**Hand-over note: solar robot kit, big-wheel form**

I visited a toy maker that sells construction kits under several shop brands. They want a solar-powered robot kit for children of eight and up that rebuilds into fourteen forms. This job is the first form, a robot on two large wheels. Its pieces should be reusable in the other thirteen, which are drawn later. Volume is 200,000 kits a year. It is a cheap product, so piece price and tool count matter a great deal.

What they need:

- It runs from sunlight alone, with no battery. The solar supply is rated 1.2 V and 0.11 W in full sun.
- In full sun on a hard, level floor it starts unaided and runs at 0.3 m/s or more. Straight running is enough.
- The child can reverse its direction. It must not tip over when it starts, either way.
- The head can be posed. The solar panel turns through at least 80° by hand. Both stay where they are put.
- The child builds it without tools, screws, solder or liquid glue, and takes it apart again many times.
- No loose rigid piece is longer than 80 mm, because the kit goes into their existing sorting tray.
- The working drive can be seen, but fingers can't reach the gears.
- As displayed, with the panel shut, it is at most 180 mm wide, 125 mm long and 120 mm high, and weighs at most 110 g.
- Use is dry, indoors or on a terrace.

The maker has a press shop for plastics with its own tool room, pad printing, ultrasonic welding, and assembly and packing lines. It buys in metal stampings, turned parts, wire goods, rubber, foam, small motors, electronics, fasteners and cartons from regular suppliers.

## Design

**What sunlight has to move**

1. **Loads.** The robot comes to about 107 g. I estimate 2.4 mN m at the driven wheels for rolling, bearings and unbalance. The panel's 0.13 A short-circuit current stalls a small 1.2 V motor at about 0.077 mN m. At 8,600 rpm the motor gives 0.064 mN m. Torque is the scarce thing, so friction decides the layout.

2. **Panel.** Two cells in series give 1.2 V open. Each has 3.6 cm² bare, so at 1,000 W/m² and 15 % the panel yields 0.72 × 0.15 = 0.11 W. It feeds the motor directly. Shade is the only switch.

**Two big wheels and a tail**

3. **Layout.** Two 92 mm rings share one axle, the body hangs between them, and two 35 mm wheels trail on legs. A plain skid would save two wheels. Driving forward, however, the tail carries about 0.26 N. At a friction of 0.3 that drag costs 0.26 × 0.3 × 46 = 3.6 mN m, and replaces only the wheels' own 0.6, so the 5.4 mN m total is beyond stall.

4. **Rings in quarters.** A whole or half ring is 92 mm long and misses the tray. A third with its 10° lap is 83 mm. A quarter is 71 mm, and one shape serves all eight places. Segments lap and peg together.

5. **Short axle, long rods.** The rings stand 134 mm apart inside, so an axle reaching both would not fit the tray either. The steel axle is 33.6 mm long. On each side a bush carries a toothed disc, and three rods bridge the 37.5 mm from disc to hub. Three spokes join the hub to the ring. The fourth place stays empty, which saves pieces but unbalances the wheel. The teeth on discs and rings mesh with nothing here and are left for other forms.

**Gearing between too weak and tipping over**

6. **Ratio.** 41/7 × 45/11 × 45/11 = 98. At 55 % efficiency, stall torque is 0.077 × 98 × 0.55 = 4.1 mN m. Without the last stage the ratio is 24, and even a lossless drive gives only 1.8 mN m. A fourth stage like the last would hold the robot below 0.17 m/s even at the motor's free 14,000 rpm. Started in reverse with the head posed fully forward, the drive lifts the tail at about 5.5 mN m, so the ratio can't go much higher.

7. **Three stages on two shafts.** The crown gear spins loose on the axle, whose hexagon corners are rounded to 2.2 mm. The green gear runs on a 2 × 20 mm standard pin, captive between blind holes. The last gear is moulded onto the axle. Teeth are module 0.4, in acetal, which runs dry; the two spur stages share 11.2 mm centres.

8. **Motor.** It is 7 mm across and leans back 28°. The comb that grips its leads then tops out 28.2 mm above the axle, under the 28.5 mm body edge. Upright it would reach 30.2 mm. Foam holds the motor in its cradle. Pressing the pinion on takes an estimated 85 N against a table, which is hard for a child. The maker therefore does it before packing, when the leads are soldered, at the price of one more step on the line.

9. **Bearings.** The acetal bushes run directly in the side plates, over 7.1 mm. Play is 0.12 mm at the outer end and 0.3 mm at the inner, so a bush can tilt with its overhung wheel without jamming.

**One joint for small hands**

10. **Pin and hole.** Links are 5 mm thick with 3.6 mm holes. Acetal pins have split ends whose 0.3 mm barbs spring out in the hole's far mouth. Strain is about 1.5 × 1.08 × 0.3 / 4.6² = 2.3 %, which acetal takes repeatedly. I estimate 10 N in and 18 N out. Plain press pins would need every hole held closer than mouldings scatter. In blind holes that have to grip, three narrow crush ribs do it instead.

11. **Body.** Two ABS side plates meet in the middle and carry the drive. Clear covers close front and rear, show the gears and tie the plates together by four rigid lugs each. Two hooks hold each cover.

12. **Tail.** Each leg is pinned to a bracket and bears on its steps, so it can't fold under load.

13. **Leg weights.** Without them, a start in reverse lifts the tail at about 4.5 mN m (52 g hanging nearly 9 mm behind the axle). The drive gives 4.1, so posing the head 0.4 / (0.014 × 9.81) = 3 mm forward uses up the margin. Each trailing wheel's axle pin therefore also holds a 6 g steel disc, 14.5 mm across and 5 mm thick, against the outside of the leg. The pin snaps into the leg, and a second pair of barbs on its tail holds the disc. Together the discs add 0.012 × 9.81 × 49.5 = 5.8 mN m, which makes 10.3. The head at its full 35 mm takes away at most 4.8, which leaves 5.5. A drive over 5.5 / (0.077 × 98) = 73 % efficient would exceed that, so its efficiency has to be measured before release. The discs cost two more pieces and, at a journal friction of 0.25 and a rolling resistance of 0.02, a drag of 0.12 × (0.25 × 2.1 / 17.5 + 0.02) × 46 = 0.3 mN m. The 2.4 mN m at the driven wheels includes it.

**A head that stays put**

14. **Neck, nod and tilt.** Each axis turns in a slit acetal eye, 0.2 mm tighter than its journal. The springing jaws follow up wear, which a plain tight hole would not. Friction is an estimated 10 to 13 mN m. The head asks 0.014 × 9.81 × 35 = 4.8 mN m with its weight 35 mm out. Acetal relaxes under steady strain, so the friction left after months has to be worked out; if it nears 4.8, the eyes must be tighter.

15. **Panel hinge.** Two springs press ring terminals against the face's arms with 3.4 N each. They carry the current and brake the hinge: four faces × 3.4 × 0.2 × 2.3 = 6 mN m, against 0.008 × 9.81 × 23 = 1.8 mN m from the panel. Swapping the terminals reverses the robot.

**Making**

- Injection moulding for all plastic pieces. ABS goes where low shrinkage and price count, acetal for gears, bushes, split pins and sprung eyes. Walls are mostly 1.2 to 1.5 mm with 0.5 to 1° of draft.
- Hub lugs alternate from side to side, so the hub needs no slide. Slides are kept to the face shell, panel frame, hinge caps and bushes.
- Split pins lie in the parting with the slot along the pull.
- Axle: C45 wire, cold-formed to a hexagon, tumbled and nickel plated.
- Leg weights: turned from C45 bar and nickel plated.
- Tyres: pressed EPDM. Sponge: die-cut foam. Contact springs: coiled and plated.
- Bought: motor, panel, standard pin, sleeved ring terminals and 0.9 mm leads.

**Assembly and service**

1. Left plate: bush, standard pin, crown gear, motor with its pinion, green gear, axle, second bush.
2. Right plate with sponge, then both covers.
3. Panel onto the taped ledges of its frame. Head link and frame onto the face shell, then on each side ear, terminal, spring and hinge cap. Close the neck halves over the link and the neck disc, and clip the disc into the deck.
4. Collar pins and brackets, then the legs with their trailing wheels and weights already on, each held by a hip pin.
5. Build each ring, add spokes, hub, rods and disc, and snap the wheel onto its bush.

To open the gearbox, take off the head and the right wheel, unhook both covers and lift off the right plate. The leads loop freely from the body's top rear to the head.

**Check against the brief**

| Target | Verdict |
|---|---|
| 180 × 125 × 120 mm | Met: 162 × 113 × 107 mm |
| 110 g | To be weighed: an estimated 107 g |
| 1.2 V, 0.11 W, no battery | Met by the panel's rating; output to be tested |
| 0.3 m/s, unaided start | 8,600/98 = 88 rpm, or 0.42 m/s; to be tested |
| Reversible | Met, by swapping terminals |
| No tipping | To be tested: in reverse the drive gives 4.1 mN m, and the tail lifts at 4.5 + 5.8 = 10.3 as displayed, or at 10.3 − 4.8 = 5.5 with the head fully forward |
| Panel turns 80° | Met: 91° |
| Head and panel stay put | To be tested |
| No tools, screws, solder or liquid glue | To be tested; the motor's pinion is pressed on and leads and springs are soldered on before packing, tape and foam are self-adhesive |
| Repeated rebuilding | To be tested; crush ribs grip best the first time, and where they slacken too far the pins need barbs and through holes for them to catch in |
| Pieces up to 80 mm | Met: 71 mm |
| Drive visible, fingers out | Clear covers; to be tested with a probe |
| Reuse in other forms | Common pin system; to be proved as they are drawn |
| Dry use, indoors or on a terrace | Not shown for the sun's heat and UV; plastic grades have to be chosen for both |
| Low cost, few tools, 200,000 a year | Not costed; tools and cavities for the 29 moulded plastic shapes are still to be planned |

Weak spots:

- Under its own weight the worst rod sees at most 0.53 × 40 / (1.5 × 5.6) = 2.5 N. A push of about 7 N on the body may therefore draw a rod out. It snaps back in, but the rod circle or the barbs must grow to suit a child's push.
- The leg weights' barbs sit 9.6 mm from the root of the pin's slot instead of 4.6, so a pull of about 18 × (4.6 / 9.6)³ = 2 N draws a weight off, and a fall may do it. It snaps back on. Until then the robot can tip in reverse. The disc therefore needs a headed pin of its own, say through the leg's heel hole with its tip clear of the wheel; that isn't in the model yet.
- There is no clutch, so a wheel forced by hand loads the gears. What the teeth stand has to be calculated; if a hand can exceed it, a slipping coupling must go in.
- There is no brake, so the robot rolls away on a slope; the brief asks for a level floor.
- The neck clip should let go at about 25 N, before the slit eyes give. That needs a test.

design.py (build123d, millimetres) builds the pieces and their assembly, and ends with product, the parts list, where each made piece names the folder of its shop programs. Its other words: bodies: what moves as one, the first standing still; joins: how the copies of a body hold; joints: a tree, each at 0 in the pose drawn; couples: gears, screws, belts and cables; rolls: how it runs on the floor; springs: their two ends; cables: drawn only; order: each copy with the way it comes from, and how far; show: about six seconds of the product at work; along: threaded on before the wire is fixed; yearly: how many are made in a year; spec: the ratings, loads, sizes and flows of such a product; drives: what moves each axis; tolerances: datums, sizes and fits that matter, by piece. Part 1 of 2:

FILE: design.py
"""14-in-1 solar robot kit, built as the big-wheel form. The axle runs along x, the robot faces -y, its left side is +x."""
import math

from build123d import *


# The kit's pin-and-hole system
HOLE = 3.6
LINK = 5  # thickness of every link
SLIP = 0.05  # a pin is this much smaller than its hole
FINE_GRIP = 0.05  # the motor pinion's press fit: the usual 0.95 bore for a 1 mm shaft
# A pin's end is split, and its two barbs spring out in the hole's far mouth: about 10 N in, 18 N out
SPLIT = (1.4, 4.6)  # width of the slot, its depth behind the barbs
BARB = (0.3, 1.8, 1)  # height over the hole's edge, width, length
PRELOAD = 0.06  # the barbs' slopes draw the pin's shoulder home by this much
MOUTH = 0.8  # depth of a link's mouth, to the straight bore
SHOULDER = 4.5  # stops on the link's face, 0.15 round its mouth
# In a blind hole, ribs are tighter than the mouldings scatter, and so narrow that they give before the boss does: about 25 N
CRUSH = (0.1, 0.14)  # tight on the diameter, width
LIGHT_CRUSH = (0.04, 0.2)  # on the axle and the plates' pegs, which the closed case keeps in
RIBS = (3, 2.7)  # count, greatest length
PIN_BAND, PINION_BAND = 0.035, 0.03  # each way, on the pins that ribs alone hold and on the motor pinion's bore
PLAY = 0.2  # running clearance
LEAD = 0.2  # chamfer at a hole's mouth
TIP = 0.4  # chamfer at a pin's end
LAND = 2.7  # straight length of a deep seat
PIN = HOLE - SLIP
WALL = 1.3
DRAFT = 1
DEEP_DRAFT = 0.5  # on tall ribs and posts
SHUT_OFF = 3  # where the mould's halves meet through a window

# Axes, as (y, z)
AXLE_Z = 46
TAIL = (49.5, 17.5)
NECK = (-2.5, 69.2)
NECK_LENGTH = 13
NECK_LEAN = 32
EAR = (-4.8, 93.2)
HEAD_PITCH = 12
HINGE = (19.1, 7.3)  # from the ears, along and square to the eyes
# Where plastic meets plastic, with the other hinges as drawn; positive is nose down
NECK_RANGE, NOD_RANGE, TILT_RANGE, PANEL_RANGE = [-24, 61], [-64, 38], [-27, 31], [-91, 0]

# Ring wheel
RING_X = 67
RING_R = AXLE_Z
RING_BORE_R = 35.4
RING_HOLE_R = 42.4
RING_HOLES = (-36, -16, 0, 16, 36)
SEGMENTS = 4
RING_LAP = 10  # degrees
RING_SEAM = 0.06  # degrees off each end
RING_TEETH = 36
RING_TIP_R = 36.3
RING_GAP = (3.9, 2.8, 38.7)  # width at the mouth, width at the root, root radius
RING_POCKET = (40.6, 44.8)
RING_BAND = (36.5, 39.6, 0.7)  # inner radius, outer radius, depth
RING_PEG = 2.3
HUB_R = 14.5
HUB_LUG = (15.4, 1.0, 8)  # radius, thickness, count
HUB_HOLE_R = 11
HUB_BOSS = (6.9, 8, 10.3)  # radii of the inner ring and of the bevelled step round it
HUB_WEB, HUB_RIM = 2.2, 1.2
HUB_GUSSET = (1.6, 1.4)  # reach from the rim, width
HUB_BORE = 4.4
WEB = 1.4
TYRE_CORD = 3
TYRE_STRETCH = 0.3  # on the radius, 2 %
SPOKE_ANGLES = (90, 0, -90)  # from the rear, upward
SPOKE_HALF = (RING_HOLE_R - HUB_HOLE_R) / 2
SPOKE_END_R = 2.7
SPOKE_LOBE = (8.6, 1.0)  # centre
SPOKE_SPARE = (14, 4.6)
SPOKE_WINDOW = (6.3, -1.0, 5.2)  # centre, radius
ROD_R = 5.6  # circle of the three rods
ROD_D = 4.2
ROD_BEADS = 6
RIGHT_ROD_ANGLE = 90
DISC_X = 24.5
DISC_TEETH = 12
DISC_TIP_R, DISC_ROOT_R, DISC_BOSS_R = 13.2, 10.4, 9.8
DISC_TOOTH = (3.9, 2.1)  # width at root and tip
DISC_SOCKET = (7.5, 4.5)  # diameter, length
ROD_LENGTH = RING_X - DISC_X - LINK
PIN_HEAD = 4  # height
SHANK = HOLE - 2 * SLIP  # of the headed pins, which are not split near their head
HIP_TAIL = 2.5  # of the hip pin, beyond the bracket
AXLE_HEAD = (5.4, 0.9)  # diameter, height
AXLE_TAIL = (3.4, 5.2, 1.7)  # diameter, length beyond the leg, width of its slot at the tip

# Body; heights are from the axle
BODY_X = 19
BODY_Y = 18
FLOOR, TOP = -11, 28.5
SKIN = 1.5
INSIDE = BODY_X - SKIN
RIM = 2.5
CREST = ((-13, TOP), (-11, 31.5), (-6, 31.5))
EAR_NOTCH = ((0, 27.2), (4.3, TOP))
DECK = 19.1
DECK_END = 14.5  # in the motor box's rear wall
GUSSET = ((1.5, 18), (3.3, 15.2), (4.6, 18))  # between deck and motor box
DECK_LIP = 3.7
FLOOR_LIP = 3
LOW_HOLE = (14.5, -4.5)
MID_HOLE = (6.8, 8.5)
TOP_HOLES = ((13, 20), (11, 24))
LOW_HOLES = [(s * LOW_HOLE[0], LOW_HOLE[1]) for s in (1, -1)]
SPARE_HOLES = [(s * y, z) for y, z in (MID_HOLE, *TOP_HOLES) for s in (1, -1)]
VENTED_HOLES = SPARE_HOLES[1::2]
HOLE_DEPTH = 4.8
GATE_ROOM = (2.4, 1)  # in a hole's floor, for the stub of the collar pin's gate: diameter, depth
BOSS_R = 2.9
BOSS_TOP = HOLE_DEPTH + 1.2 - SKIN
POST_R = 2.1
POST_PEG = (2, 3.1)  # diameter, length
TAB_Z = (22.8, -4.4)
TAB = (4.1, 0.95, 3.2)  # height, thickness, length; rigid lugs, by which the covers tie the plates together
SILL = 2  # height of the cover's side wall beside a tab
# The tabs are too short to spring, so two hooks hold each cover, about 10 N on and 25 N off; each has a window over it
HOOK = (8.7, 1.1, 4, 5.8)  # x of its outer face, thickness, width, reach behind the cover's rim
HOOK_Z = 5.8
HOOK_BARB = (0.5, 50)  # height, slope of its catch
KEEPER = (13.7, 10.8, 1.2)  # a T rib on each plate: y of the face that catches, y where its web ends, the web's set-back
COVER_DEPTH = 3
COVER_BEVEL = 1.8
COVER_TOP_NOTCH = (9.7, 7.5, 19.3)  # half widths at the mouth and the root, height of the root
COVER_LOW_NOTCH = (4.4, 3, -6.5)
COVER_BORE = (4.6, 8.2)  # diameter, height
COVER_HOLES = (14.2, 3.4, 8.3)  # x, two heights
COVER_BOSS = 2.5

# Drive: module 0.4, 41/7 x 45/11 x 45/11 = 98 to 1; with a third more, a start in reverse with the head fully forward would lift the tail
MODULE = 0.4
PRESSURE = 20
BACKLASH = 0.1
MOTOR_TEETH, CROWN_TEETH = 7, 41
PINION_TEETH, WHEEL_TEETH = 11, 45
SHIFT = 0.4
# Addendum and dedendum, in modules: long teeth, to outlast the bearings' play
MOTOR_TOOTH, PINION_TOOTH, WHEEL_TOOTH = (0.8, 1.2), (0.95, 1.4), (1.1, 1.25)
CROWN_TOOTH = 1  # height
CENTRES = MODULE * (PINION_TEETH + WHEEL_TEETH) / 2
GEAR_PLAY, JOURNAL_PLAY = 0.08, 0.12  # on the diameter, in the loose gears and round the bushes: a mesh opens by 0.16 at most
TILT_PLAY = 0.3  # on the diameter, at a bearing's inner end: the overhung wheel tilts its bush, which runs on the outer end alone
END_PLAY = 0.15  # of the axle, each way
IDLER_ANGLE = 146
IDLER_D, IDLER_LENGTH = 2, 20  # ISO 2338 pin
IDLER_BOSS_R, IDLER_SEAT = 2.1, 6.5  # the pin lies captive between two blind holes
IDLER_ROOM = 0.7  # at its end: ISO 2338 lets the pin be 0.5 longer
GEAR_WIDTH = 2
GREEN_X = 6.2  # its flat face
OUTPUT_X = 0.4
CROWN_X = 9.2  # its back
CROWN_RIM = (8, 8.75)
CROWN_RING = (2.5, 4.2, 0.7)  # radii, height; centres the crown on the bush until the axle is in
CROWN_LIFT, CROWN_GAP = 0.1, 0.25  # to the rib behind the mesh; to the bush and to the axle gear, more than the end play
MOTOR_X = 5.7
MOTOR_LEAN = 28
MOTOR_D, MOTOR_L, MOTOR_SHAFT, MOTOR_STICKOUT, MOTOR_NOSE = 7, 16, 1, 5, 2.5
MOTOR_FACE = 11  # from the axle
MOTOR_PINION = (3.1, 0.5)  # length of the teeth, of the collar
LEAD_D, LEAD_PITCH = 0.9, 2.2
COMB = (3.2, 2, 3.2, 0.8)  # pinches the leads: half width, from and to behind the motor, slit
SPONGE, SPONGE_R = (6.4, 9, 3), 0.8
SPONGE_AT = 15.5  # from the axle, along the motor
SPONGE_X = 0.1
HEX = 2  # across flats
HEX_ROUND = 2.2  # over its round corners, which are the crown gear's journal
HEX_TURN = 15  # against the bush's flats, so that the two discs stand a quarter turn apart
AXLE_HALF = 16.8
BUSH_D, BUSH_TAPER = 5.4, 0.6  # at the disc; degrees a side
BUSH_FLAT = 2.2  # from the axis
BUSH_CORE = 1.3
BUSH_FLANGE = (8, 1.2)
BUSH_STUB = 4.6
BEARING = 5.6  # boss inside the skin: a bush lies on it at both ends before the axle is bent for good

# Bracket and leg; heights are from the floor
BRACKET_Z = (23.5, 30.5, 35, 36.8, 44.7)  # bottom, two steps, top of the bar, top of the forks
BRACKET_STEPS = (7.5, 13)
BRACKET_ROWS = (27, 32)
GRID = 5
FORK = (7, 2.6)  # width, mouth
COLLAR = (4.6, 0.8)
HIP = (LOW_HOLE[0], BRACKET_ROWS[0])
CORNER_HOLES = [(s * y, z) for s in (1, -1) for y, z in (HIP, (HIP[0] - GRID, BRACKET_ROWS[0]), (HIP[0] + 0.6, BRACKET_ROWS[1]))]
LEG_X = BODY_X + LINK  # middle plane
THIGH, KNEE, ANKLE, HEEL = (9.4, -0.9), (22, -7.3), (32.9, -2.1), (37.9, 2.4)  # holes, from the hip
TOE = (TAIL[0] - HIP[0], TAIL[1] - HIP[1])
KNEE_R = 3.4
FOOT = ((31.7, -12.5), (36.6, -13.2), (38.4, -9), (42.4, 8.7), (37.6, 10.9), (33.7, 7), (29.8, -1.5), (31.4, -6))
SOLE_PEGS = ((41, 4), (37.6, -9.6))
SOLE_ANGLE = -13
STRUT = ((18.5, -3.2), 27, 17)  # foot point, angle, length
TAIL_X = LEG_X - LINK - PLAY
LEG_WEIGHT_D = 14.5  # 6 g of steel, as thick as a link

# Neck
BLADE = 2.5
NECK_RELIEF = BLADE / 2 + 0.05
NECK_HALF = 3.8
NECK_R = (2.8, 3)  # lower and upper end
NECK_PEG = 2.6  # beyond the journal, in the right half
NECK_BOSS = (5, 7.5)  # diameter, reach
NECK_LUG = (1.2, 3.3, 50, 5.6)  # width, radius and angle to each side of the lower pivot, reach
NECK_DISC_R = 6.2
DISC_BEVEL = (1.2, 0.6)  # of the neck disc's rim: width, depth
DISC_RIBS = (0, 45, 90, 135, 180)
# Neck, nod and tilt each turn in a slit acetal eye, which is drawn free: its jaws spring back from the journal and follow up wear
EYE = 2.9  # outer radius
PINCH = 0.2
SLIT = 1
JAW_ROOT = 45  # degrees above the pivot, where the slots round the neck disc's eye end
TUBE_SLIT = 7.5  # deep, in the head link's tube
FOOT_PAD = (1.2, 4.5)  # a pad on each leg of the neck disc stands on the deck: height, reach to each side
CLIP = (5, 1.1, 0.45, 55)  # half span, thickness, barb, its slope: the head pulls out before anything breaks
KNUCKLE = (6.2, 85.8)
KNUCKLE_R, KNUCKLE_HALF = 2.7, 4.8
LINK_HALF = 1.9  # half width of the head link's arm
LINK_TUBE = (3, 15.1)  # radius, half length
LINK_LUG = (28, 5.6)  # angle, reach

# Head; y and z are from the ears, along and square to the eyes
BARREL_R = 5.8
FACE_X = 16.9
FACE_INSIDE = 15.4
EYE_X, EYE_R, EYE_Y = 7.8, 5.4, -19
LENS_R = 4.3
TEMPLE = ((-1, 5.5), (-12, 5.4), (-11.3, -1.3), (-10.2, -2.3), (-1, -2.4))  # a block beside each eye
TEMPLE_X = 12.6
TEMPLE_POCKET = (-10.2, -6.2, -1, 4.1, 14.3)  # y and z from and to, x of its floor
ARM = ((16.8, -0.5), (21.4, 5.7))  # lower edge
ARM_EYE_R = 2.8
EAR_R, EAR_X = 6.2, (19.3, 22.5)
EAR_BEVEL = (1.3, 0.9)  # width, depth
EAR_BOSS_R = 3
EAR_KEY = 1.2  # a rib in the ear lies in a slot of the boss
EAR_STEM = 11.8  # x of its tip
FRAME_X = 18.4
FRAME_Y = (-26, 16.2)
FRAME_TOP = HINGE[1] + WALL
FRAME_BEVEL = 1.2
CHEEK = ((FRAME_Y[0], 6.1), (-13.5, 4.4), (-10.4, -2.6), (-7.7, -2.6), (-6.4, 0.2), (9.4, 0.2), (FRAME_Y[1], 5.6))
VISOR_RIBS = (-11.4, -3.1, 3.1, 11.4)
VISOR_RIB_FOOT = (-21.5, 5.5)  # where they are deepest
LEDGE = 1.2
REAR_BAR = 2.4
KNUCKLE_X = (7, 11.6)
CATCH_X = (7.9, 9, 10.3)  # in the knuckle: room for the cap's barbs, the wall that they catch behind, the spring's seat
HOOD_R, HOOD_X = 4.1, (14.6, 18.3, 20)
HOOD_BEAK = (4.9, 1)  # behind and above the hinge; the opened panel stops with it on the arm's edge
HOOD_BORE = 2 * ARM_EYE_R + PLAY
PANEL = (30.3, 36.5, 2.7)
PANEL_Y = -4.3
CELL = (12.6, 32.5, 0.3)  # each of two, in series
CELL_GAP = 0.8
FINGERS, FINGER_WIDTH = 8, 0.15
PAD = (10.8, 7.5, 3)  # x, y, diameter
CAP_R, CAP_T = 4, 3.3
CAP_GROOVE = (5.4, 0.8)  # for a fingernail, under the head: diameter, width
CAP_STEM = (3.4, 2.8)  # the journal, which its barbs don't exceed; the knuckle's hole
CAP_SPLIT = (0.9, 1.3)  # widths of the slot and of the barbs: about 5 N in, 8 N out
TERMINAL = (5.5, 3.7, 0.4)  # ring, hole, thickness
TERMINAL_ANGLE = 45
SLEEVE = (1.8, 4.3, 10)  # diameter, from, to
SPRING_D, SPRING_WIRE, SPRING_COILS, SPRING_FREE = 4.8, 0.45, 3, 6.8  # 3.4 N as fitted
TERMINAL_X = FACE_INSIDE - TERMINAL[2]
SPRING_FITTED = TERMINAL_X - CATCH_X[2]

LOW = (Align.CENTER, Align.CENTER, Align.MIN)


def polar(r, angle, centre=(0, 0)):
    return (centre[0] + r * math.cos(math.radians(angle)), centre[1] + r * math.sin(math.radians(angle)))


def slope(length, angle):
    return length * math.tan(math.radians(angle))


IDLER = polar(CENTRES, IDLER_ANGLE)
NOD = polar(NECK_LENGTH, 90 - NECK_LEAN, NECK)
MOTOR_FRAME = Rot(0, 0, -MOTOR_LEAN)  # in the side view: y runs from the axle up the motor


def level(z):
    return Plane.XY.offset(z)


def polygon(*points):
    """A face through the corners, given either way round."""
    turn = sum(a[0] * b[1] - a[1] * b[0] for a, b in zip(points, points[1:] + points[:1]))
    return Face(Wire.make_polygon(points if turn > 0 else points[::-1]))


def span(x0, x1, y0, y1):
    return polygon((x0, y0), (x1, y0), (x1, y1), (x0, y1))


def sector(r0, r1, a0, a1):
    with BuildSketch() as sketch:
        with BuildLine():
            ThreePointArc(polar(r1, a0), polar(r1, (a0 + a1) / 2), polar(r1, a1))
            Line(polar(r1, a1), polar(r0, a1))
            ThreePointArc(polar(r0, a1), polar(r0, (a0 + a1) / 2), polar(r0, a0))
            Line(polar(r0, a0), polar(r1, a0))
        make_face()
    return sketch.sketch


def drafted(sketch, z0, z1, draft=DRAFT):
    """The sketch extruded from z0 to z1, up or down, narrowing by the draft."""
    with BuildPart() as prism:
        extrude(sketch, abs(z1 - z0), taper=draft)
        if z1 < z0:
            mirror(about=Plane.XY, mode=Mode.REPLACE)
    return prism.part.moved(Pos(0, 0, z0))


def turned(*profile):
    """A round body through (radius, z) corners, closed along the z axis."""
    return Solid.revolve(Plane.XZ * polygon((0, profile[0][1]), *profile, (0, profile[-1][1])), 360, Axis.Z)


def post(r, z0, z1, draft=DRAFT):
    return turned((r, z0), (r - slope(abs(z1 - z0), draft), z1))


def pin_hole(z0, z1, d=HOLE, through=True):
    """A hole from its mouth at z0 to z1, with a lead-in at each open end."""
    way, r = math.copysign(LEAD, z1 - z0), d / 2
    return turned((r + LEAD, z0), (r, z0 + way), *([(r, z1 - way), (r + LEAD, z1)] if through else [(r, z1)]))


def mouth(z0, z1):
    """Corners of a link's mouth at z0, with the slope that a pin's barbs bear on."""
    way, r = math.copysign(1, z1 - z0), HOLE / 2
    return [(r + BARB[0], z0), (r + BARB[0], z0 + way * (MOUTH - BARB[0])), (r, z0 + way * MOUTH)]


def link_hole(z0, z1):
    """The kit's hole through a link; either mouth takes a pin's barbs."""
    return turned(*mouth(z0, z1), *mouth(z1, z0)[::-1])


def stop_hole(z0, z1):
    """The same with a mouth at z1 only; the face at z0 stops a slim shoulder."""
    return turned((HOLE / 2 + LEAD / 2, z0), (HOLE / 2, z0 + math.copysign(LEAD, z1 - z0)), *mouth(z1, z0)[::-1])


def crush_ribs(z0, z1, pin, crush):
    """Ribs along the last part of a hole from z0 to z1, each with a ramp; they hold a pin that measures this much across."""
    (count, longest), (tight, width), way = RIBS, crush, math.copysign(1, z1 - z0)
    crest, root = (pin - tight) / 2, pin / 2 + LEAD
    start, arc = z1 - way * min(longest, abs(z1 - z0) - LEAD - SLIP), math.degrees(width / crest)
    with BuildPart() as ribs:
        for k in range(count):
            with BuildSketch(Plane.XZ.rotated((0, 0, 30 + k * 360 / count - arc / 2))):
                add(polygon((root, start), (pin / 2 + SLIP, start), (crest, start + way * TIP), (crest, z1), (root, z1)))
            revolve(axis=Axis.Z, revolution_arc=arc)
    return ribs.part


def ribbed(hole, z0, z1, pin, crush=CRUSH):
    """A hole from z0 to z1, made by the function hole, that holds a pin of this diameter on crush ribs."""
    with BuildPart() as cutter:
        add(hole(z0, z1, pin + SLIP))
        add(crush_ribs(z0, z1, pin, crush), mode=Mode.SUBTRACT)
    return cutter.part


def blind_hole(z0, z1, d):
    return pin_hole(z0, z1, d, through=False)


def spare_hole(z0, z1, d=HOLE):
    """A blind hole with draft, for where nothing is pressed in."""
    return turned((d / 2 + LEAD, z0), (d / 2, z0 + math.copysign(LEAD, z1 - z0)), (d / 2 - slope(abs(z1 - z0), DEEP_DRAFT + 0.1), z1))


def deep_seat(z0, z1, d, land=LAND):
    """A blind hole that narrows from its mouth to a straight land."""
    return turned((d / 2 + LEAD, z0), (d / 2, z1 - math.copysign(land, z1 - z0)), (d / 2, z1))


def pin_end(z0, z1, d=PIN, tip=TIP):
    """Corners of a pin from its root at z0 to its chamfered tip at z1."""
    return [(d / 2, z0), (d / 2, z1 - math.copysign(tip, z1 - z0)), (d / 2 - tip, z1)]


def barbs(hole=HOLE, width=BARB[1], preload=PRELOAD):
    """Two barbs along x on a pin that points to +z; the straight bore that they snap out of ends at z = 0."""
    r, (high, _, length) = hole / 2, BARB
    with BuildPart() as pair:
        add(turned((r - LEAD, -LEAD - preload), (r + high, high - preload), (r + high, high + 0.05), (r - SLIP - 0.02, length)))
        Box(2 * hole, width, 4 * length, mode=Mode.INTERSECT)
    return pair.part


def split(reach=BARB[2], width=SPLIT[0], at_tip=None):
    """The slot between those barbs, round at its root, up to the pin's tip at z = reach."""
    root, wide = width / 2 - SPLIT[1], (at_tip or width) / 2
    with BuildPart() as slot:
        with BuildSketch(Plane.XZ):
            with Locations((0, root)):
                Circle(width / 2)
            add(polygon((width / 2, root), (width / 2, BARB[2] / 2), (wide, reach), (-wide, reach), (-width / 2, BARB[2] / 2), (-width / 2, root)))
        extrude(amount=LINK, both=True)
    return slot.part


def flank(teeth, shift, r):
    """Half the angle that an involute tooth takes at radius r, in degrees. The wheels' teeth give the backlash."""
    alpha, pitch = math.radians(PRESSURE), MODULE * teeth / 2
    there = math.acos(min(pitch * math.cos(alpha) / r, 1))
    thick = MODULE * (math.pi / 2 + 2 * shift * math.tan(alpha)) - (BACKLASH if shift < 0 else 0)
    return math.degrees(thick / 2 / pitch + math.tan(alpha) - alpha - math.tan(there) + there)


def gear(teeth, shift, addendum, dedendum):
    """Involute outline with a tooth on +x."""
    pitch = MODULE * teeth / 2
    root, tip = pitch + MODULE * (shift - dedendum), pitch + MODULE * (shift + addendum)
    step, edges = 360 / teeth, []
    for k in range(teeth):
        rise, fall = ([polar(r, k * step + way * flank(teeth, shift, r)) for r in (root, (root + tip) / 2, tip)] for way in (-1, 1))
        onward = polar(root, (k + 1) * step - flank(teeth, shift, root))
        edges += [Edge.make_three_point_arc(*rise), Edge.make_line(rise[2], fall[2]), Edge.make_three_point_arc(*fall[::-1]), Edge.make_line(fall[0], onward)]
    return Face(Wire(edges))


# ---------------------------------------------------------------- wheels

def make_ring_segment():
    """A quarter ring about +x: toothed and flat at z = 0, pocketed on top; a peg on one lap goes into the next segment's tongue."""
    half, lap, mid = 180 / SEGMENTS, RING_LAP / 2, LINK / 2
    lean, rib = slope(mid, DRAFT), math.degrees((HOLE / 2 + 1.1) / RING_HOLE_R)
    with BuildPart() as segment:
        for face, bore, start in ((0, RING_TIP_R, lap - half), (LINK, RING_BORE_R, -lap - half)):
            edge = math.copysign(0.3, mid - face)
            with BuildSketch(Plane.XZ.rotated((0, 0, start + RING_SEAM))):
                add(polygon((bore, mid), (RING_R, mid), (RING_R - lean, face + edge), (RING_R - lean - 0.3, face), (bore + lean, face)))
            revolve(axis=Axis.Z, revolution_arc=2 * half - 2 * RING_SEAM)
        mouth, root, root_r = RING_GAP
        with BuildSketch():
            with PolarLocations(0, RING_TEETH // SEGMENTS + 1, lap - half, 2 * half, endpoint=True):
                add(polygon((RING_TIP_R - 0.3, -mouth / 2), (root_r, -root / 2), (root_r, root / 2), (RING_TIP_R - 0.3, mouth / 2)))
        extrude(amount=mid, taper=DRAFT, mode=Mode.SUBTRACT)
        inner, outer = RING_POCKET
        for a, b in zip(RING_HOLES, RING_HOLES[1:]):
            top, floor = sector(inner, outer, a + rib, b - rib), sector(inner + 0.07, outer - 0.07, a + rib + 0.1, b - rib - 0.1)
            loft([level(LINK) * top, level(WALL) * floor], mode=Mode.SUBTRACT)
        extrude(level(LINK) * sector(inner, outer, -half - lap + 1.6, RING_HOLES[0] - rib - 0.4), WALL - mid, mode=Mode.SUBTRACT)
        extrude(level(LINK) * sector(*RING_BAND[:2], -half - lap + 1.6, half - lap - 1.6), -RING_BAND[2], mode=Mode.SUBTRACT)
        with Locations(*(polar(RING_HOLE_R, a) for a in RING_HOLES)):
            add(link_hole(0, LINK), mode=Mode.SUBTRACT)
        with Locations(polar(RING_HOLE_R, half)):
            add(ribbed(blind_hole, mid, 0, PIN), mode=Mode.SUBTRACT)
        with Locations(polar(RING_HOLE_R, -half)):
            add(turned(*pin_end(mid, mid - RING_PEG)))
    return segment.part


def hub_lugs():
    """(side, first angle, last angle) of the lugs that keep the tyre on; they alternate, so the mould needs no slide."""
    step = 360 / HUB_LUG[2]
    return [((-1) ** k, k * step + 3, (k + 1) * step - 3) for k in range(HUB_LUG[2])]


def make_hub():
    """About z, and the same either way round."""
    mid, (boss_in, boss_out, step), rim, (gusset, wide) = LINK / 2, HUB_BOSS, HUB_R - HUB_RIM, HUB_GUSSET
    under, floor = mid - HUB_LUG[1], HUB_WEB / 2
    with BuildSketch() as outer:
        Circle(rim)
        Circle(boss_out, mode=Mode.SUBTRACT)
        with PolarLocations(HUB_HOLE_R, 4):
            Circle(SPOKE_END_R + 0.1, mode=Mode.SUBTRACT)
            Rectangle(7, 1.6, mode=Mode.SUBTRACT)
    with BuildPart() as trough:
        extrude(level(mid) * outer.sketch, floor - mid)
        add(turned((step + 0.5, floor), (step - 0.7, mid - 0.7)), mode=Mode.SUBTRACT)
        for k in range(4):
            with BuildSketch(Plane.XZ.rotated((0, 0, 45 + 90 * k))):
                add(polygon((rim - gusset, floor), (HUB_R, floor), (HUB_R, mid - 0.2), (rim, mid - 0.2)))
            extrude(amount=wide / 2, both=True, mode=Mode.SUBTRACT)
    with BuildSketch() as inner:
        Circle(boss_in)
        Circle(HUB_BORE / 2 + WALL, mode=Mode.SUBTRACT)
        with PolarLocations(ROD_R, 3):
            Rectangle(8, 2 * SPOKE_END_R, mode=Mode.SUBTRACT)
    with BuildPart() as hub:
        Cylinder(HUB_R - 0.1, mid, align=LOW)
        add(trough.part, mode=Mode.SUBTRACT)
        add(drafted(inner.sketch, mid, floor), mode=Mode.SUBTRACT)
        mirror(about=Plane.XY)
        for side, a, b in hub_lugs():
            with BuildSketch(Plane.XZ.rotated((0, 0, a))):
                add(polygon(*((r, side * z) for r, z in ((HUB_R - 0.5, -mid), (HUB_R - 0.08, -mid), (HUB_R, -0.5), (HUB_R, 0.5), (HUB_R + 0.02, under), (HUB_LUG[0], under), (HUB_LUG[0] - 0.1, mid), (HUB_R - 0.5, mid)))))
            revolve(axis=Axis.Z, revolution_arc=b - a)
        with PolarLocations(HUB_HOLE_R, 4):
            add(link_hole(-mid, mid), mode=Mode.SUBTRACT)
        with PolarLocations(ROD_R, 3):
            add(link_hole(-mid, mid), mode=Mode.SUBTRACT)
        add(pin_hole(-mid, mid, HUB_BORE), mode=Mode.SUBTRACT)
    return hub.part


def make_tyre():
    """Round cord. Its inner side is drawn free, so it reaches into the hub by its stretch."""
    with BuildPart() as tyre:
        Torus(HUB_R + (TYRE_CORD - TYRE_STRETCH) / 2, (TYRE_CORD + TYRE_STRETCH) / 2)
    return tyre.part


def make_spoke():
    """An S along x, the same on both faces."""
    mid, end, wall = LINK / 2, SPOKE_HALF + SPOKE_END_R, 1.2
    lobe_r = end - SPOKE_LOBE[0]
    waist = SPOKE_LOBE[0] - math.sqrt(lobe_r ** 2 - (SPOKE_END_R - SPOKE_LOBE[1]) ** 2)
    with BuildSketch() as outline:
        with BuildLine():
            for s in (1, -1):
                Line((-s * waist, -s * SPOKE_END_R), (s * SPOKE_HALF, -s * SPOKE_END_R))
                RadiusArc((s * SPOKE_HALF, -s * SPOKE_END_R), (s * end, 0), -SPOKE_END_R)
                Line((s * end, 0), (s * end, s * SPOKE_LOBE[1]))
                ThreePointArc((s * end, s * SPOKE_LOBE[1]), (s * SPOKE_LOBE[0], s * (SPOKE_LOBE[1] + lobe_r)), (s * waist, s * SPOKE_END_R))
        make_face()
    with BuildSketch() as pocket:
        with Locations(SPOKE_LOBE):
            Circle(lobe_r - wall)
        add(span(-2, end, -end, wall - SPOKE_END_R), mode=Mode.SUBTRACT)
        Circle(SPOKE_END_R + 0.1, mode=Mode.SUBTRACT)
        with Locations(SPOKE_SPARE):
            Circle(SPOKE_END_R + 0.1, mode=Mode.SUBTRACT)
        add(polygon((SPOKE_HALF - 2.2, -SPOKE_END_R), (end, -SPOKE_END_R), (end, 7.6), (SPOKE_SPARE[0], 6.8), (SPOKE_SPARE[0] - 2.4, 3.4)), mode=Mode.SUBTRACT)
    with BuildSketch() as window:
        add(pocket.sketch)
        with Locations(SPOKE_WINDOW[:2]):
            Circle(SPOKE_WINDOW[2], mode=Mode.INTERSECT)
    with BuildPart() as spoke:
        extrude(outline.sketch, mid, taper=DRAFT)
        with PolarLocations(0, 2):
            add(extrude(Pos(0, 0, WEB / 2) * pocket.sketch, mid, mode=Mode.PRIVATE), mode=Mode.SUBTRACT)
            add(extrude(window.sketch, mid, mode=Mode.PRIVATE), mode=Mode.SUBTRACT)
        mirror(about=Plane.XY)
        with Locations((0, 0), (SPOKE_HALF, 0), (-SPOKE_HALF, 0), SPOKE_SPARE, (-SPOKE_SPARE[0], -SPOKE_SPARE[1])):
            add(link_hole(-mid, mid), mode=Mode.SUBTRACT)
    return spoke.part


def make_rod():
    """Six beads between two split pins, from its shoulder at z = 0."""
    r, bead, catch = ROD_D / 2, ROD_LENGTH / ROD_BEADS, LINK - MOUTH
    grooves = [p for k in range(1, ROD_BEADS) for p in ((r, k * bead - 0.55), (r - 0.35, k * bead - 0.2), (r - 0.35, k * bead + 0.2), (r, k * bead + 0.55))]
    end = [*pin_end(0, -catch - BARB[2])[::-1], (SHOULDER / 2, 0), (SHOULDER / 2, 0.6), (r, 1.2)]
    with BuildPart() as rod:
        add(turned(*end, *grooves, *((u, ROD_LENGTH - z) for u, z in end[::-1])))
        with Locations(Pos(0, 0, -catch) * Rot(180, 0, 0), Pos(0, 0, ROD_LENGTH + catch)):
            add(barbs())
            add(split(), mode=Mode.SUBTRACT)
    return rod.part


def headed_pin(catch, tail):
    """The head stands on z = 0; the barbs lie catch under it, and the tip a tail further on."""
    with BuildPart() as pin:
        add(turned(*pin_end(0, -catch - tail, SHANK)[::-1], *pin_end(0, PIN_HEAD, SHOULDER)))
        with Locations((0, SHOULDER - 0.6, PIN_HEAD), (0, 0.6 - SHOULDER, PIN_HEAD)):
            Box(2 * SHOULDER, SHOULDER, 2.4, mode=Mode.SUBTRACT)  # finger flats
        with Locations(Pos(0, 0, -catch) * Rot(180, 0, 0)):
            add(barbs())
            add(split(tail), mode=Mode.SUBTRACT)
    return pin.part


def make_head_pin():
    """Goes through two links; its barbs draw them together against its head."""
    return headed_pin(2 * LINK - MOUTH, BARB[2])


def make_hip_pin():
    """Goes through the leg and the bracket's thin corner."""
    return headed_pin(1.5 * LINK - LEAD, LEAD + HIP_TAIL)


def make_collar_pin():
    """A plain pin and a split one, and between them a collar that sinks into the side plate; z = 0 is the plate's face."""
    (d, thick), catch = COLLAR, LINK - MOUTH
    with BuildPart() as pin:
        add(turned(*pin_end(-thick, 0.1 - HOLE_DEPTH)[::-1], (d / 2, -thick), (d / 2, 0), *pin_end(0, catch + BARB[2])))
        with Locations((0, 0, catch)):
            add(barbs())
            add(split(), mode=Mode.SUBTRACT)
    return pin.part


def make_axle_pin():
    """Head, journal for a trailing wheel, shoulder at z = 0, seat in the leg, and a slimmer tail with barbs for the weight. The journal is 0.4 longer than the hub."""
    (head, high), (slim, tail, gape) = AXLE_HEAD, AXLE_TAIL
    under, journal, catch = -LINK - 2 * PLAY, (HUB_BORE - PLAY) / 2, LINK - MOUTH
    with BuildPart() as pin:
        add(turned((head / 2 - 0.3, under - high), (head / 2, under - high + 0.3), (head / 2, under), (journal, under), (journal, 0),
                   (PIN / 2, 0), (PIN / 2, LINK), *pin_end(LINK + TIP, LINK + tail, slim)))
        with Locations((0, 0, catch), (0, 0, catch + LINK)):
            add(barbs())
        with Locations((0, 0, catch)):
            add(split(MOUTH + tail, at_tip=gape), mode=Mode.SUBTRACT)
    return pin.part


def bush_r(x):
    """Radius of the output bush, which is one slim cone from its flange to the disc."""
    return BUSH_D / 2 + slope(DISC_X - x, BUSH_TAPER)


def bush_seat(room=0.0):
    """The end of that cone with its three flats, up to z = 0."""
    length = DISC_SOCKET[1] + PLAY
    with BuildSketch() as seat:
        Circle(bush_r(DISC_X - length) + room / 2)
        RegularPolygon(BUSH_FLAT + room / 2, 3, major_radius=False, rotation=60, mode=Mode.INTERSECT)
    return drafted(seat.sketch, -length, 0, BUSH_TAPER)


def make_toothed_disc():
    """Teeth from z = 0, the rods' face at z = LINK, the socket for the bush below."""
    mid, (root, tip) = LINK / 2, DISC_TOOTH
    with BuildSketch() as teeth:
        Circle(DISC_ROOT_R)
        with PolarLocations(0, DISC_TEETH):
            add(polygon((DISC_BOSS_R, -root / 2), (DISC_ROOT_R + 0.8, -root / 2 + 0.2), (DISC_TIP_R, -tip / 2), (DISC_TIP_R, tip / 2), (DISC_ROOT_R + 0.8, root / 2 - 0.2), (DISC_BOSS_R, root / 2)))
    with BuildSketch() as coring:
        Circle(DISC_BOSS_R - WALL)
        Circle(DISC_SOCKET[0] / 2 + 0.3, mode=Mode.SUBTRACT)
        with PolarLocations(ROD_R, 3):
            Rectangle(8, 2 * BOSS_R, mode=Mode.SUBTRACT)
    with BuildPart() as disc:
        extrude(teeth.sketch, mid, taper=DRAFT)
        add(turned((DISC_BOSS_R, mid), (DISC_BOSS_R - 0.05, LINK - 0.5), (DISC_BOSS_R - 0.55, LINK)))
        extrude(coring.sketch, LINK - WEB, taper=DRAFT, mode=Mode.SUBTRACT)
        add(post(DISC_SOCKET[0] / 2, 0, -DISC_SOCKET[1], DEEP_DRAFT))
        add(bush_seat(SLIP), mode=Mode.SUBTRACT)
        add(turned((BUSH_D / 2 + LEAD, -DISC_SOCKET[1]), (BUSH_FLAT - LEAD, 1 - DISC_SOCKET[1])), mode=Mode.SUBTRACT)
        add(stop_hole(0, LINK), mode=Mode.SUBTRACT)
        with PolarLocations(ROD_R, 3):
            add(link_hole(0, LINK), mode=Mode.SUBTRACT)
            add(post(SHOULDER / 2, -DISC_SOCKET[1], 0), mode=Mode.SUBTRACT)
    return disc.part


# ---------------------------------------------------------------- gearbox

def plate_outline():
    with BuildSketch() as outline:
        with BuildLine():
            Polyline(CREST[2], CREST[1], CREST[0], (-BODY_Y, TOP), (-BODY_Y, FLOOR), (BODY_Y, FLOOR), (BODY_Y, TOP), EAR_NOTCH[1])
            ThreePointArc(EAR_NOTCH[1], EAR_NOTCH[0], CREST[2])
        make_face()
    return outline.sketch


def side_plate(box_from):
    """What both side plates share, seen from the side about the axle. z = 0 is the inside of the skin, +z runs to the robot's middle.
    The motor box's walls begin at the height box_from."""
    outline, box, back = plate_outline(), MOTOR_D / 2, MOTOR_FACE + MOTOR_L
    with BuildSketch() as room:
        add(outline)
        offset(amount=-WALL, kind=Kind.INTERSECTION)
    with BuildSketch() as bosses:
        for s in (1, -1):
            SlotArc(Edge.make_line(*((s * y, z) for y, z in TOP_HOLES)), 2 * BOSS_R)
            with Locations(*((s * y, z) for y, z in (LOW_HOLE, MID_HOLE))):
                Circle(BOSS_R)
    with BuildSketch() as walls:
        add(MOTOR_FRAME * span(-box - SKIN, box + SKIN, MOTOR_FACE - 1.5, back + 1.4))  # motor box
        add(span(-BODY_Y, BODY_Y, FLOOR, box_from), mode=Mode.SUBTRACT)
        add(span(-BODY_Y, DECK_END, DECK - SKIN, DECK))
        add(span(-BODY_Y, SKIN - BODY_Y, DECK - DECK_LIP, DECK))
        add(MOTOR_FRAME * span(-box, box, 0, back + 0.1), mode=Mode.SUBTRACT)
        add(span(-BODY_Y, BODY_Y, FLOOR, FLOOR + WALL))
        for s in (1, -1):
            add(span(s * BODY_Y, s * (BODY_Y - SKIN), FLOOR, FLOOR + FLOOR_LIP))
    reach, (catch, web, set_back), keeper = BODY_Y + TAB[2], KEEPER, INSIDE - HOOK[0] - 0.1
    wide, slim = bush_r(INSIDE - BEARING + LEAD) + TILT_PLAY / 2, bush_r(BODY_X - LEAD) + JOURNAL_PLAY / 2
    with BuildPart() as plate:
        extrude(outline, RIM, taper=DEEP_DRAFT)
        extrude(room.sketch, RIM, mode=Mode.SUBTRACT)
        with BuildSketch():  # room for the covers' bosses
            for s in (1, -1):
                add(span(s * (BODY_Y - 2), s * (BODY_Y + 1), COVER_HOLES[1] - 3.4, COVER_HOLES[2] + 3.4))
        extrude(amount=RIM, mode=Mode.SUBTRACT)
        add(drafted(outline, 0, -SKIN))
        extrude(walls.sketch, INSIDE, taper=DEEP_DRAFT)
        add(drafted(MOTOR_FRAME * span(-box - 0.5, box + 0.5, back - 3.5, back + 0.5), 0, BOSS_TOP - 0.2))  # joins the upper bosses
        add(drafted(bosses.sketch, 0, BOSS_TOP))
        with Locations(*LOW_HOLES):
            add(post(POST_R, BOSS_TOP, INSIDE, DEEP_DRAFT))
        add(post(BUSH_FLANGE[0] / 2 + 0.2, 0, BEARING))
        add(drafted(span(-0.55, 0.55, FLOOR + 0.5, DECK - 0.5), 0, BOSS_TOP, DEEP_DRAFT))  # ties the bearing to floor and deck
        for s in (1, -1):
            for z in TAB_Z:
                tab = polygon(*((s * y, d) for y, d in ((BODY_Y - 1, 0), (reach - 0.8, 0), (reach, 0.3), (reach, TAB[1]), (BODY_Y - 1, TAB[1]))))
                extrude(Plane.XZ.offset(-z) * tab, TAB[0] / 2, both=True)
            add(drafted(span(s * catch, s * (catch + WALL), HOOK_Z - HOOK[2] / 2, HOOK_Z + HOOK[2] / 2), 0, keeper, DEEP_DRAFT))
            add(drafted(span(s * web, s * (catch + WALL / 2), HOOK_Z - WALL / 2, HOOK_Z + WALL / 2), 0, keeper - set_back, DEEP_DRAFT))
        with Locations(*LOW_HOLES):
            add(ribbed(deep_seat, COLLAR[1] - SKIN - 0.1, HOLE_DEPTH - SKIN, PIN), mode=Mode.SUBTRACT)
            add(post(COLLAR[0] / 2 + 0.1, -SKIN, COLLAR[1] - SKIN), mode=Mode.SUBTRACT)
            add(post(GATE_ROOM[0] / 2, HOLE_DEPTH - SKIN, HOLE_DEPTH - SKIN + GATE_ROOM[1]), mode=Mode.SUBTRACT)
        add(turned((slim + LEAD, -SKIN), (slim, LEAD - SKIN), (wide, BEARING - LEAD), (wide + LEAD, BEARING)), mode=Mode.SUBTRACT)
        with Locations((NECK[0], DECK, INSIDE)):
            Box(2 * CLIP[0] + 0.15, 4, BLADE + 0.1, mode=Mode.SUBTRACT)
    return plate.part


def spare_holes():
    """The side plates' holes for the kit's other forms."""
    with BuildPart() as holes:
        with Locations(*SPARE_HOLES):
            add(spare_hole(-SKIN, HOLE_DEPTH - SKIN))
        with Locations(*VENTED_HOLES):
            Cylinder(1, BOSS_TOP, align=LOW)  # to push a pin out
    return holes.part


def make_left_plate():
    """With the motor's cradle and the sockets; mirrored, so that its walls point to -z."""
    axis, boss, box = INSIDE - MOTOR_X, INSIDE - GREEN_X - PLAY, MOTOR_D / 2 + 0.5
    along, back, (comb, inner, outer, slit) = MOTOR_FRAME * Pos(0, 0, axis) * Rot(-90, 0, 0), MOTOR_FACE + MOTOR_L, COMB
    with BuildPart() as plate:
        add(side_plate(FLOOR + 1))
        for u in (MOTOR_FACE + 3, MOTOR_FACE + MOTOR_L - 3.5):  # saddles
            add(drafted(MOTOR_FRAME * span(-box, box, u - 0.65, u + 0.65), 0, axis - 1, DEEP_DRAFT))
        add(drafted(MOTOR_FRAME * span(-box, box, MOTOR_FACE - 0.8, MOTOR_FACE + 3), 0, BOSS_TOP - 0.2))
        add(drafted(polygon(*GUSSET), 0, INSIDE - BLADE, DEEP_DRAFT))
        add(drafted(MOTOR_FRAME * span(-box, box, MOTOR_FACE - 1.2, MOTOR_FACE), 0, axis + 1.5, DEEP_DRAFT))
        add(drafted(MOTOR_FRAME * span(-WALL / 2, WALL / 2, CROWN_RIM[0] - 0.7, MOTOR_FACE - 0.5), 0, INSIDE - CROWN_X - CROWN_LIFT, DEEP_DRAFT))  # keeps the crown in mesh
        with Locations(along * Pos(0, 0, MOTOR_FACE + 1)):
            Cylinder(MOTOR_D / 2, MOTOR_L - 2, align=LOW, mode=Mode.SUBTRACT)
        with Locations(MOTOR_FRAME * Pos(0, MOTOR_FACE - 0.6, axis - MOTOR_NOSE / 2 - 0.1)):
            Box(MOTOR_NOSE + 0.3, 2, MOTOR_D, align=LOW, mode=Mode.SUBTRACT)  # for the motor's nose
        add(drafted(MOTOR_FRAME * span(-comb, comb, back + 1, back + outer), 0, axis + 1.5, DEEP_DRAFT))
        notch = MOTOR_FRAME * span(-LEAD_PITCH / 2 - 0.9, LEAD_PITCH / 2 + 0.9, back - 0.5, back + inner)
        add(drafted(notch, INSIDE, axis - 1, DEEP_DRAFT), mode=Mode.SUBTRACT)  # for its tags
        with Locations(*(MOTOR_FRAME * Pos(s * LEAD_PITCH / 2, back + inner, axis - LEAD_D / 2) for s in (1, -1))):
            Box(slit, 2 * outer - 2 * inner + 0.4, MOTOR_D, align=LOW, mode=Mode.SUBTRACT)
        with Locations(IDLER):
            add(post(IDLER_BOSS_R, 0, boss, DEEP_DRAFT))
            add(deep_seat(boss, boss - IDLER_SEAT, IDLER_D + SLIP, IDLER_SEAT / 2), mode=Mode.SUBTRACT)
        with Locations(*LOW_HOLES):
            add(ribbed(deep_seat, INSIDE, INSIDE - POST_PEG[1] - 0.2, POST_PEG[0], LIGHT_CRUSH), mode=Mode.SUBTRACT)
        add(spare_holes(), mode=Mode.SUBTRACT)
        mirror(about=Plane.XY, mode=Mode.REPLACE)
    return plate.part


def make_right_plate():
    """With the pegs, and the post that presses the sponge on the motor."""
    boss, seat = INSIDE - PLAY, IDLER_LENGTH + IDLER_ROOM - IDLER_SEAT - GREEN_X - 2 * PLAY
    with BuildPart() as plate:
        add(side_plate(DECK - SKIN))
        with Locations(MOTOR_FRAME * Pos(0, SPONGE_AT)):
            add(post(2.5, 0, INSIDE + SPONGE_X, DEEP_DRAFT))
            add(post(1.4, INSIDE + SPONGE_X, 0, DEEP_DRAFT), mode=Mode.SUBTRACT)
        with Locations(IDLER):
            add(post(IDLER_BOSS_R, 0, boss, DEEP_DRAFT))
            add(drafted(Rot(0, 0, IDLER_ANGLE) * span(-IDLER_BOSS_R - 1.4, 0, -WALL / 2, WALL / 2), 0, boss - 0.1, DEEP_DRAFT))  # stiffens it
            add(deep_seat(boss, boss - seat, IDLER_D + SLIP, IDLER_SEAT / 2), mode=Mode.SUBTRACT)
        with Locations(*LOW_HOLES):
            add(turned(*pin_end(INSIDE, INSIDE + POST_PEG[1], POST_PEG[0])))
        add(spare_holes(), mode=Mode.SUBTRACT)
    return plate.part


def cover_outline(inset=0.0):
    right = [(COVER_LOW_NOTCH[1], COVER_LOW_NOTCH[2]), (COVER_LOW_NOTCH[0], FLOOR), (BODY_X, FLOOR), (BODY_X, TOP), (COVER_TOP_NOTCH[0], TOP), COVER_TOP_NOTCH[1:]]
    with BuildSketch() as outline:
        add(polygon(*right, *((-x, z) for x, z in right[::-1])))
        if inset:
            offset(amount=-inset, kind=Kind.INTERSECTION)
    return outline.sketch


def hook_levels():
    """Foot and crest of the slope by which a cover's hook bears on the edge of the plate's T rib."""
    high, run = HOOK_BARB[0], 1 / math.tan(math.radians(HOOK_BARB[1]))
    foot = KEEPER[0] + slope(INSIDE - HOOK[0], DEEP_DRAFT) - BODY_Y + 0.1 * run + PRELOAD / 2
    return foot, foot - high * run


def hook_window():
    """The way down through the cover to a hook's catch."""
    (x, _, width, _), (foot, crest) = HOOK, hook_levels()
    lean = slope(COVER_DEPTH - foot, SHUT_OFF)
    return drafted(span(x - lean, x + HOOK_BARB[0] + lean + 0.1, -width / 2 - lean, width / 2 + lean), COVER_DEPTH, crest, SHUT_OFF)


def cover_hook():
    """One hook, on +x, in the cover's coordinates."""
    (x, thick, width, reach), high, root, (foot, crest) = HOOK, HOOK_BARB[0], COVER_DEPTH - WALL, hook_levels()
    top = x - slope(root - foot, SHUT_OFF)
    with BuildPart() as hook:
        with BuildSketch(Plane.XZ):
            add(polygon((top - thick - 0.45, root), (top - thick - 0.15, root - 0.3), (x - thick + 0.1, -reach), (x - 0.1, -reach), (x + high, crest - 0.1), (x + high, crest), (x, foot), (top, root)))
        extrude(amount=width, both=True)
        add(drafted(span(0, BODY_X, -width / 2, width / 2), root, -reach, DEEP_DRAFT), mode=Mode.INTERSECT)
    return hook.part


def make_cover():
    """A shallow tray: rim on z = 0, x across the robot, y up from the axle."""
    under, (x, low, high), knee = COVER_DEPTH - WALL, COVER_HOLES, COVER_DEPTH - 1
    with BuildSketch() as bosses:
        with Locations((0, COVER_BORE[1])):
            Circle(COVER_BORE[0] / 2 + 1.2)
        with Locations((x, (low + high) / 2), (-x, (low + high) / 2)):
            SlotCenterToCenter(high - low, 2 * (INSIDE - x) - 0.1, rotation=90)  # they centre it between the plates
    with BuildPart() as cover:
        extrude(cover_outline(), COVER_DEPTH, taper=DRAFT)
        for s in (1, -1):
            bevel = polygon((s * (BODY_X + 0.2), knee - 0.1), (s * (BODY_X + 0.2), COVER_DEPTH + 0.1), (s * (BODY_X - COVER_BEVEL - 0.2), COVER_DEPTH + 0.1))
            extrude(Plane.XZ * bevel, 2 * TOP, both=True, mode=Mode.SUBTRACT)
        for z, s in ((TOP, 1), (FLOOR, -1)):
            bevel = polygon((z + s * 0.1, knee - 0.1), (z + s * 0.1, COVER_DEPTH + 0.1), (z - s * 1.1, COVER_DEPTH + 0.1))
            extrude(Plane.YZ * bevel, 2 * BODY_X, both=True, mode=Mode.SUBTRACT)
        extrude(cover_outline(SKIN - 0.1), under, taper=DRAFT, mode=Mode.SUBTRACT)
        add(drafted(bosses.sketch, under, -COVER_BOSS))
        extrude(Pos(0, 0, under) * bosses.sketch, WALL + 0.3, taper=DRAFT)
        with Locations((0, COVER_BORE[1])):
            add(pin_hole(-COVER_BOSS, COVER_DEPTH + 0.3, COVER_BORE[0]), mode=Mode.SUBTRACT)
        with Locations(*((s * x, z) for s in (1, -1) for z in (low, high))):
            add(pin_hole(-COVER_BOSS, COVER_DEPTH + 0.3), mode=Mode.SUBTRACT)
        for floor, edge in ((under, INSIDE + 0.05), (SILL, BODY_X + 1)):  # windows for the tabs, which bear on the side walls
            with BuildSketch(level(floor)):
                for s in (1, -1):
                    for z in TAB_Z:
                        add(span(s * (INSIDE - TAB[1] - 2 * PLAY), s * edge, z - TAB[0] / 2 - PLAY, z + TAB[0] / 2 + PLAY))
            extrude(amount=COVER_DEPTH, mode=Mode.SUBTRACT)
        with Locations(Pos(0, HOOK_Z), Pos(0, HOOK_Z) * Rot(0, 0, 180)):
            add(hook_window(), mode=Mode.SUBTRACT)
            add(cover_hook())
    return cover.part


def make_motor_pinion():
    """Collar on z = 0, teeth above. The bore takes the motor's 1 mm shaft."""
    teeth, collar = MOTOR_PINION
    with BuildPart() as pinion:
        Cylinder(MODULE * (MOTOR_TEETH / 2 + SHIFT + 0.9), collar, align=LOW)
        extrude(Pos(0, 0, collar) * gear(MOTOR_TEETH, SHIFT, *MOTOR_TOOTH), teeth)
        add(blind_hole(0, collar + teeth, MOTOR_SHAFT - FINE_GRIP), mode=Mode.SUBTRACT)
    return pinion.part


def crown_tooth(r, top, foot):
    """The crown's tooth at radius r: the rack that rolls there on the motor's pinion, whose axis lies at the height of the motor."""
    rolling, axis = r * MOTOR_TEETH / CROWN_TEETH, CROWN_X - MOTOR_X
    angle = math.degrees(math.acos(MODULE * MOTOR_TEETH / 2 * math.cos(math.radians(PRESSURE)) / rolling))
    half = math.pi * r / CROWN_TEETH - rolling * math.radians(flank(MOTOR_TEETH, SHIFT, rolling)) - BACKLASH / 2
    narrow, wide = (min(half + slope(axis - rolling - z, angle), 0.4 * 2 * math.pi * r / CROWN_TEETH) for z in (top, foot))
    return Plane.YZ.offset(r) * polygon((-wide, foot), (wide, foot), (narrow, top), (-narrow, top))

def make_crown_gear():
    """Back on z = 0; face teeth and pinion above. The bore runs on the axle's six round corners."""
    length, (inner, outer, high) = CROWN_X - GREEN_X + GEAR_WIDTH + 0.5, CROWN_RING
    tooth = loft([crown_tooth(r, WALL + CROWN_TOOTH, WALL) for r in CROWN_RIM], ruled=True)
    with BuildPart() as crown:
        Cylinder(CROWN_RIM[1] + 0.05, WALL, align=LOW)
        with PolarLocations(0, CROWN_TEETH):
            add(tooth)
        extrude(Pos(0, 0, WALL) * gear(PINION_TEETH, SHIFT, *PINION_TOOTH), length - WALL)
        add(post(outer, 0, -high))
        add(turned((inner + LEAD, -high), (inner, LEAD - high), (inner, 0)), mode=Mode.SUBTRACT)
        add(pin_hole(0, length, HEX_ROUND + GEAR_PLAY), mode=Mode.SUBTRACT)
    return crown.part


def gear_wheel():
    """A wheel on z = 0, dished from above to an even web."""
    with BuildPart() as wheel:
        extrude(gear(WHEEL_TEETH, -SHIFT, *WHEEL_TOOTH), GEAR_WIDTH)
        with BuildSketch(level(WALL)):
            Circle(7)
            Circle(3.2, mode=Mode.SUBTRACT)
        extrude(amount=GEAR_WIDTH, mode=Mode.SUBTRACT)
    return wheel.part


def make_green_gear():
    with BuildPart() as green:
        add(gear_wheel())
        extrude(Pos(0, 0, GEAR_WIDTH) * gear(PINION_TEETH, SHIFT, *PINION_TOOTH), GREEN_X - GEAR_WIDTH)
        add(pin_hole(0, GREEN_X, IDLER_D + GEAR_PLAY), mode=Mode.SUBTRACT)
    return green.part


def solid_axle_gear():
    """Wheel and hub, without the room for the axle; the hub spaces the crown gear."""
    with BuildPart() as wheel:
        add(gear_wheel())
        add(post(2.2, GEAR_WIDTH, GREEN_X - GEAR_WIDTH - 0.5 - CROWN_GAP - OUTPUT_X))
    return wheel.part


def make_axle_gear():
    """Moulded onto the axle, whose left end lies on a stop in the mould: its place is not the builder's to find."""
    with BuildPart() as wheel:
        add(solid_axle_gear())
        with Locations(Pos(0, 0, -OUTPUT_X) * Rot(0, 0, HEX_TURN)):
            add(make_axle(), mode=Mode.SUBTRACT)
    return wheel.part


def axle_profile():
    """Corners of the round that the axle's edges lie on, with a lead-in at each end."""
    return [*pin_end(0, -AXLE_HALF, HEX_ROUND, LEAD)[:0:-1], *pin_end(0, AXLE_HALF, HEX_ROUND, LEAD)[1:]]


def make_axle():
    """Cold-formed hexagon, 2 across flats."""
    with BuildPart() as axle:
        with BuildSketch():
            RegularPolygon(HEX / 2, 6, major_radius=False)
        extrude(amount=AXLE_HALF, both=True)
        add(turned(*axle_profile()), mode=Mode.INTERSECT)
    return axle.part


def make_output_bush():
    """z is the distance from the robot's middle: hexagon socket, flange, journal, seat of the disc, and a split pin that snaps into it."""
    start, shoulder, (flange, thick) = CROWN_X + CROWN_GAP, INSIDE - BEARING - END_PLAY, BUSH_FLANGE
    seat, catch = DISC_X - DISC_SOCKET[1] - PLAY, DISC_X + LINK - MOUTH
    with BuildPart() as end:
        add(bush_seat())
        add(turned((BUSH_D, -LINK), (BUSH_D / 2 - 0.3, 0)), mode=Mode.INTERSECT)
    with BuildPart() as socket:
        with BuildSketch(level(start)):
            RegularPolygon((HEX + SLIP) / 2, 6, major_radius=False)
        extrude(amount=AXLE_HALF - start)
        add(crush_ribs(start, AXLE_HALF, HEX, LIGHT_CRUSH), mode=Mode.SUBTRACT)
    with BuildPart() as bush:
        add(turned((BUSH_STUB / 2 - 0.1, start), (BUSH_STUB / 2, shoulder - thick), (flange / 2, shoulder - thick), (flange / 2 - 0.02, shoulder),
                   (bush_r(shoulder), shoulder), (bush_r(seat), seat)))
        with Locations((0, 0, DISC_X)):
            add(end.part)
        add(turned(*pin_end(DISC_X, catch + BARB[2])))
        with Locations((0, 0, catch)):
            add(barbs())
            add(split(), mode=Mode.SUBTRACT)
        with Locations(Rot(0, 0, HEX_TURN)):
            add(socket.part, mode=Mode.SUBTRACT)
        add(turned((HEX / 2 + 0.5, start), (HEX / 2 - 0.1, start + 0.8)), mode=Mode.SUBTRACT)
        add(post(BUSH_CORE / 2, AXLE_HALF, DISC_X - 2, DEEP_DRAFT), mode=Mode.SUBTRACT)
    return bush.part


def make_idler_shaft():
    with BuildPart() as shaft:
        Cylinder(IDLER_D / 2, IDLER_LENGTH, align=LOW)
        chamfer(shaft.edges().filter_by(GeomType.CIRCLE), 0.2)
    return shaft.part


def make_motor_can():
    """Front face on z = 0, the shaft toward +z; two solder tags on the end cap."""
    with BuildPart() as can:
        with Locations((0, 0, -MOTOR_L)):
            Cylinder(MOTOR_D / 2, MOTOR_L, align=LOW)
        fillet(can.edges().group_by(Axis.Z)[-1], 0.4)
        Cylinder(MOTOR_NOSE / 2, 0.5, align=LOW)
        with Locations((LEAD_PITCH / 2, 0, -MOTOR_L), (-LEAD_PITCH / 2, 0, -MOTOR_L)):
            Box(1, 0.4, 2)
        with Locations((0, 0, 3 - MOTOR_L)):
            Cylinder(MOTOR_SHAFT / 2 + 0.03, MOTOR_L, align=LOW, mode=Mode.SUBTRACT)
    return can.part


def make_motor_shaft():
    with BuildPart() as shaft:
        add(turned((MOTOR_SHAFT / 2, 3.1 - MOTOR_L), (MOTOR_SHAFT / 2, MOTOR_STICKOUT - 0.1), (MOTOR_SHAFT / 2 - 0.1, MOTOR_STICKOUT)))
    return shaft.part


def make_sponge():
    """Drawn free; the motor sinks 30 % into it."""
    with BuildPart() as sponge:
        with BuildSketch():
            RectangleRounded(*SPONGE[:2], SPONGE_R)
        extrude(amount=SPONGE[2])
    return sponge.part


# ---------------------------------------------------------------- tail

def make_bracket():
    """In the side view, heights from the floor; z = 0 lies on the side plate."""
    (bottom, step, shoulder, bar, top), (narrow, wide), mid = BRACKET_Z, BRACKET_STEPS, LINK / 2
    y, z = LOW_HOLE[0], AXLE_Z + LOW_HOLE[1]
    fork = [(BODY_Y, top), (y - FORK[0] / 2, top), (y - FORK[0] / 2, bar)]
    thin, thick = [(BODY_Y, bottom), *fork], [(narrow, bottom), (narrow, step), (wide, step), (wide, shoulder), (BODY_Y, shoulder), *fork]
    with BuildSketch() as coring:
        add(span(WALL - narrow, narrow - WALL, bottom + WALL, bar - WALL))
        add(span(WALL - wide, wide - WALL, step + WALL, bar - WALL))
        add(span(-BOSS_R, BOSS_R, bottom, bar), mode=Mode.SUBTRACT)
        with Locations((y, bar + 0.5), (-y, bar + 0.5)):
            SlotOverall(4.2, 2.2)
    with BuildPart() as bracket:
        for right, end in ((thin, 0), (thick, LINK)):
            add(drafted(polygon(*right, *((-u, v) for u, v in right[::-1])), mid, end))
        extrude(coring.sketch, LINK - WALL, taper=DRAFT, mode=Mode.SUBTRACT)
        with Locations(*((0, row) for row in BRACKET_ROWS), (y, z), (-y, z)):
            add(link_hole(0, LINK), mode=Mode.SUBTRACT)
        with Locations(*CORNER_HOLES):
            add(pin_hole(0, mid), mode=Mode.SUBTRACT)
        with Locations((y, top), (-y, top)):
            Box(FORK[1], 2 * (top - z), 2 * LINK, mode=Mode.SUBTRACT)
    return bracket.part
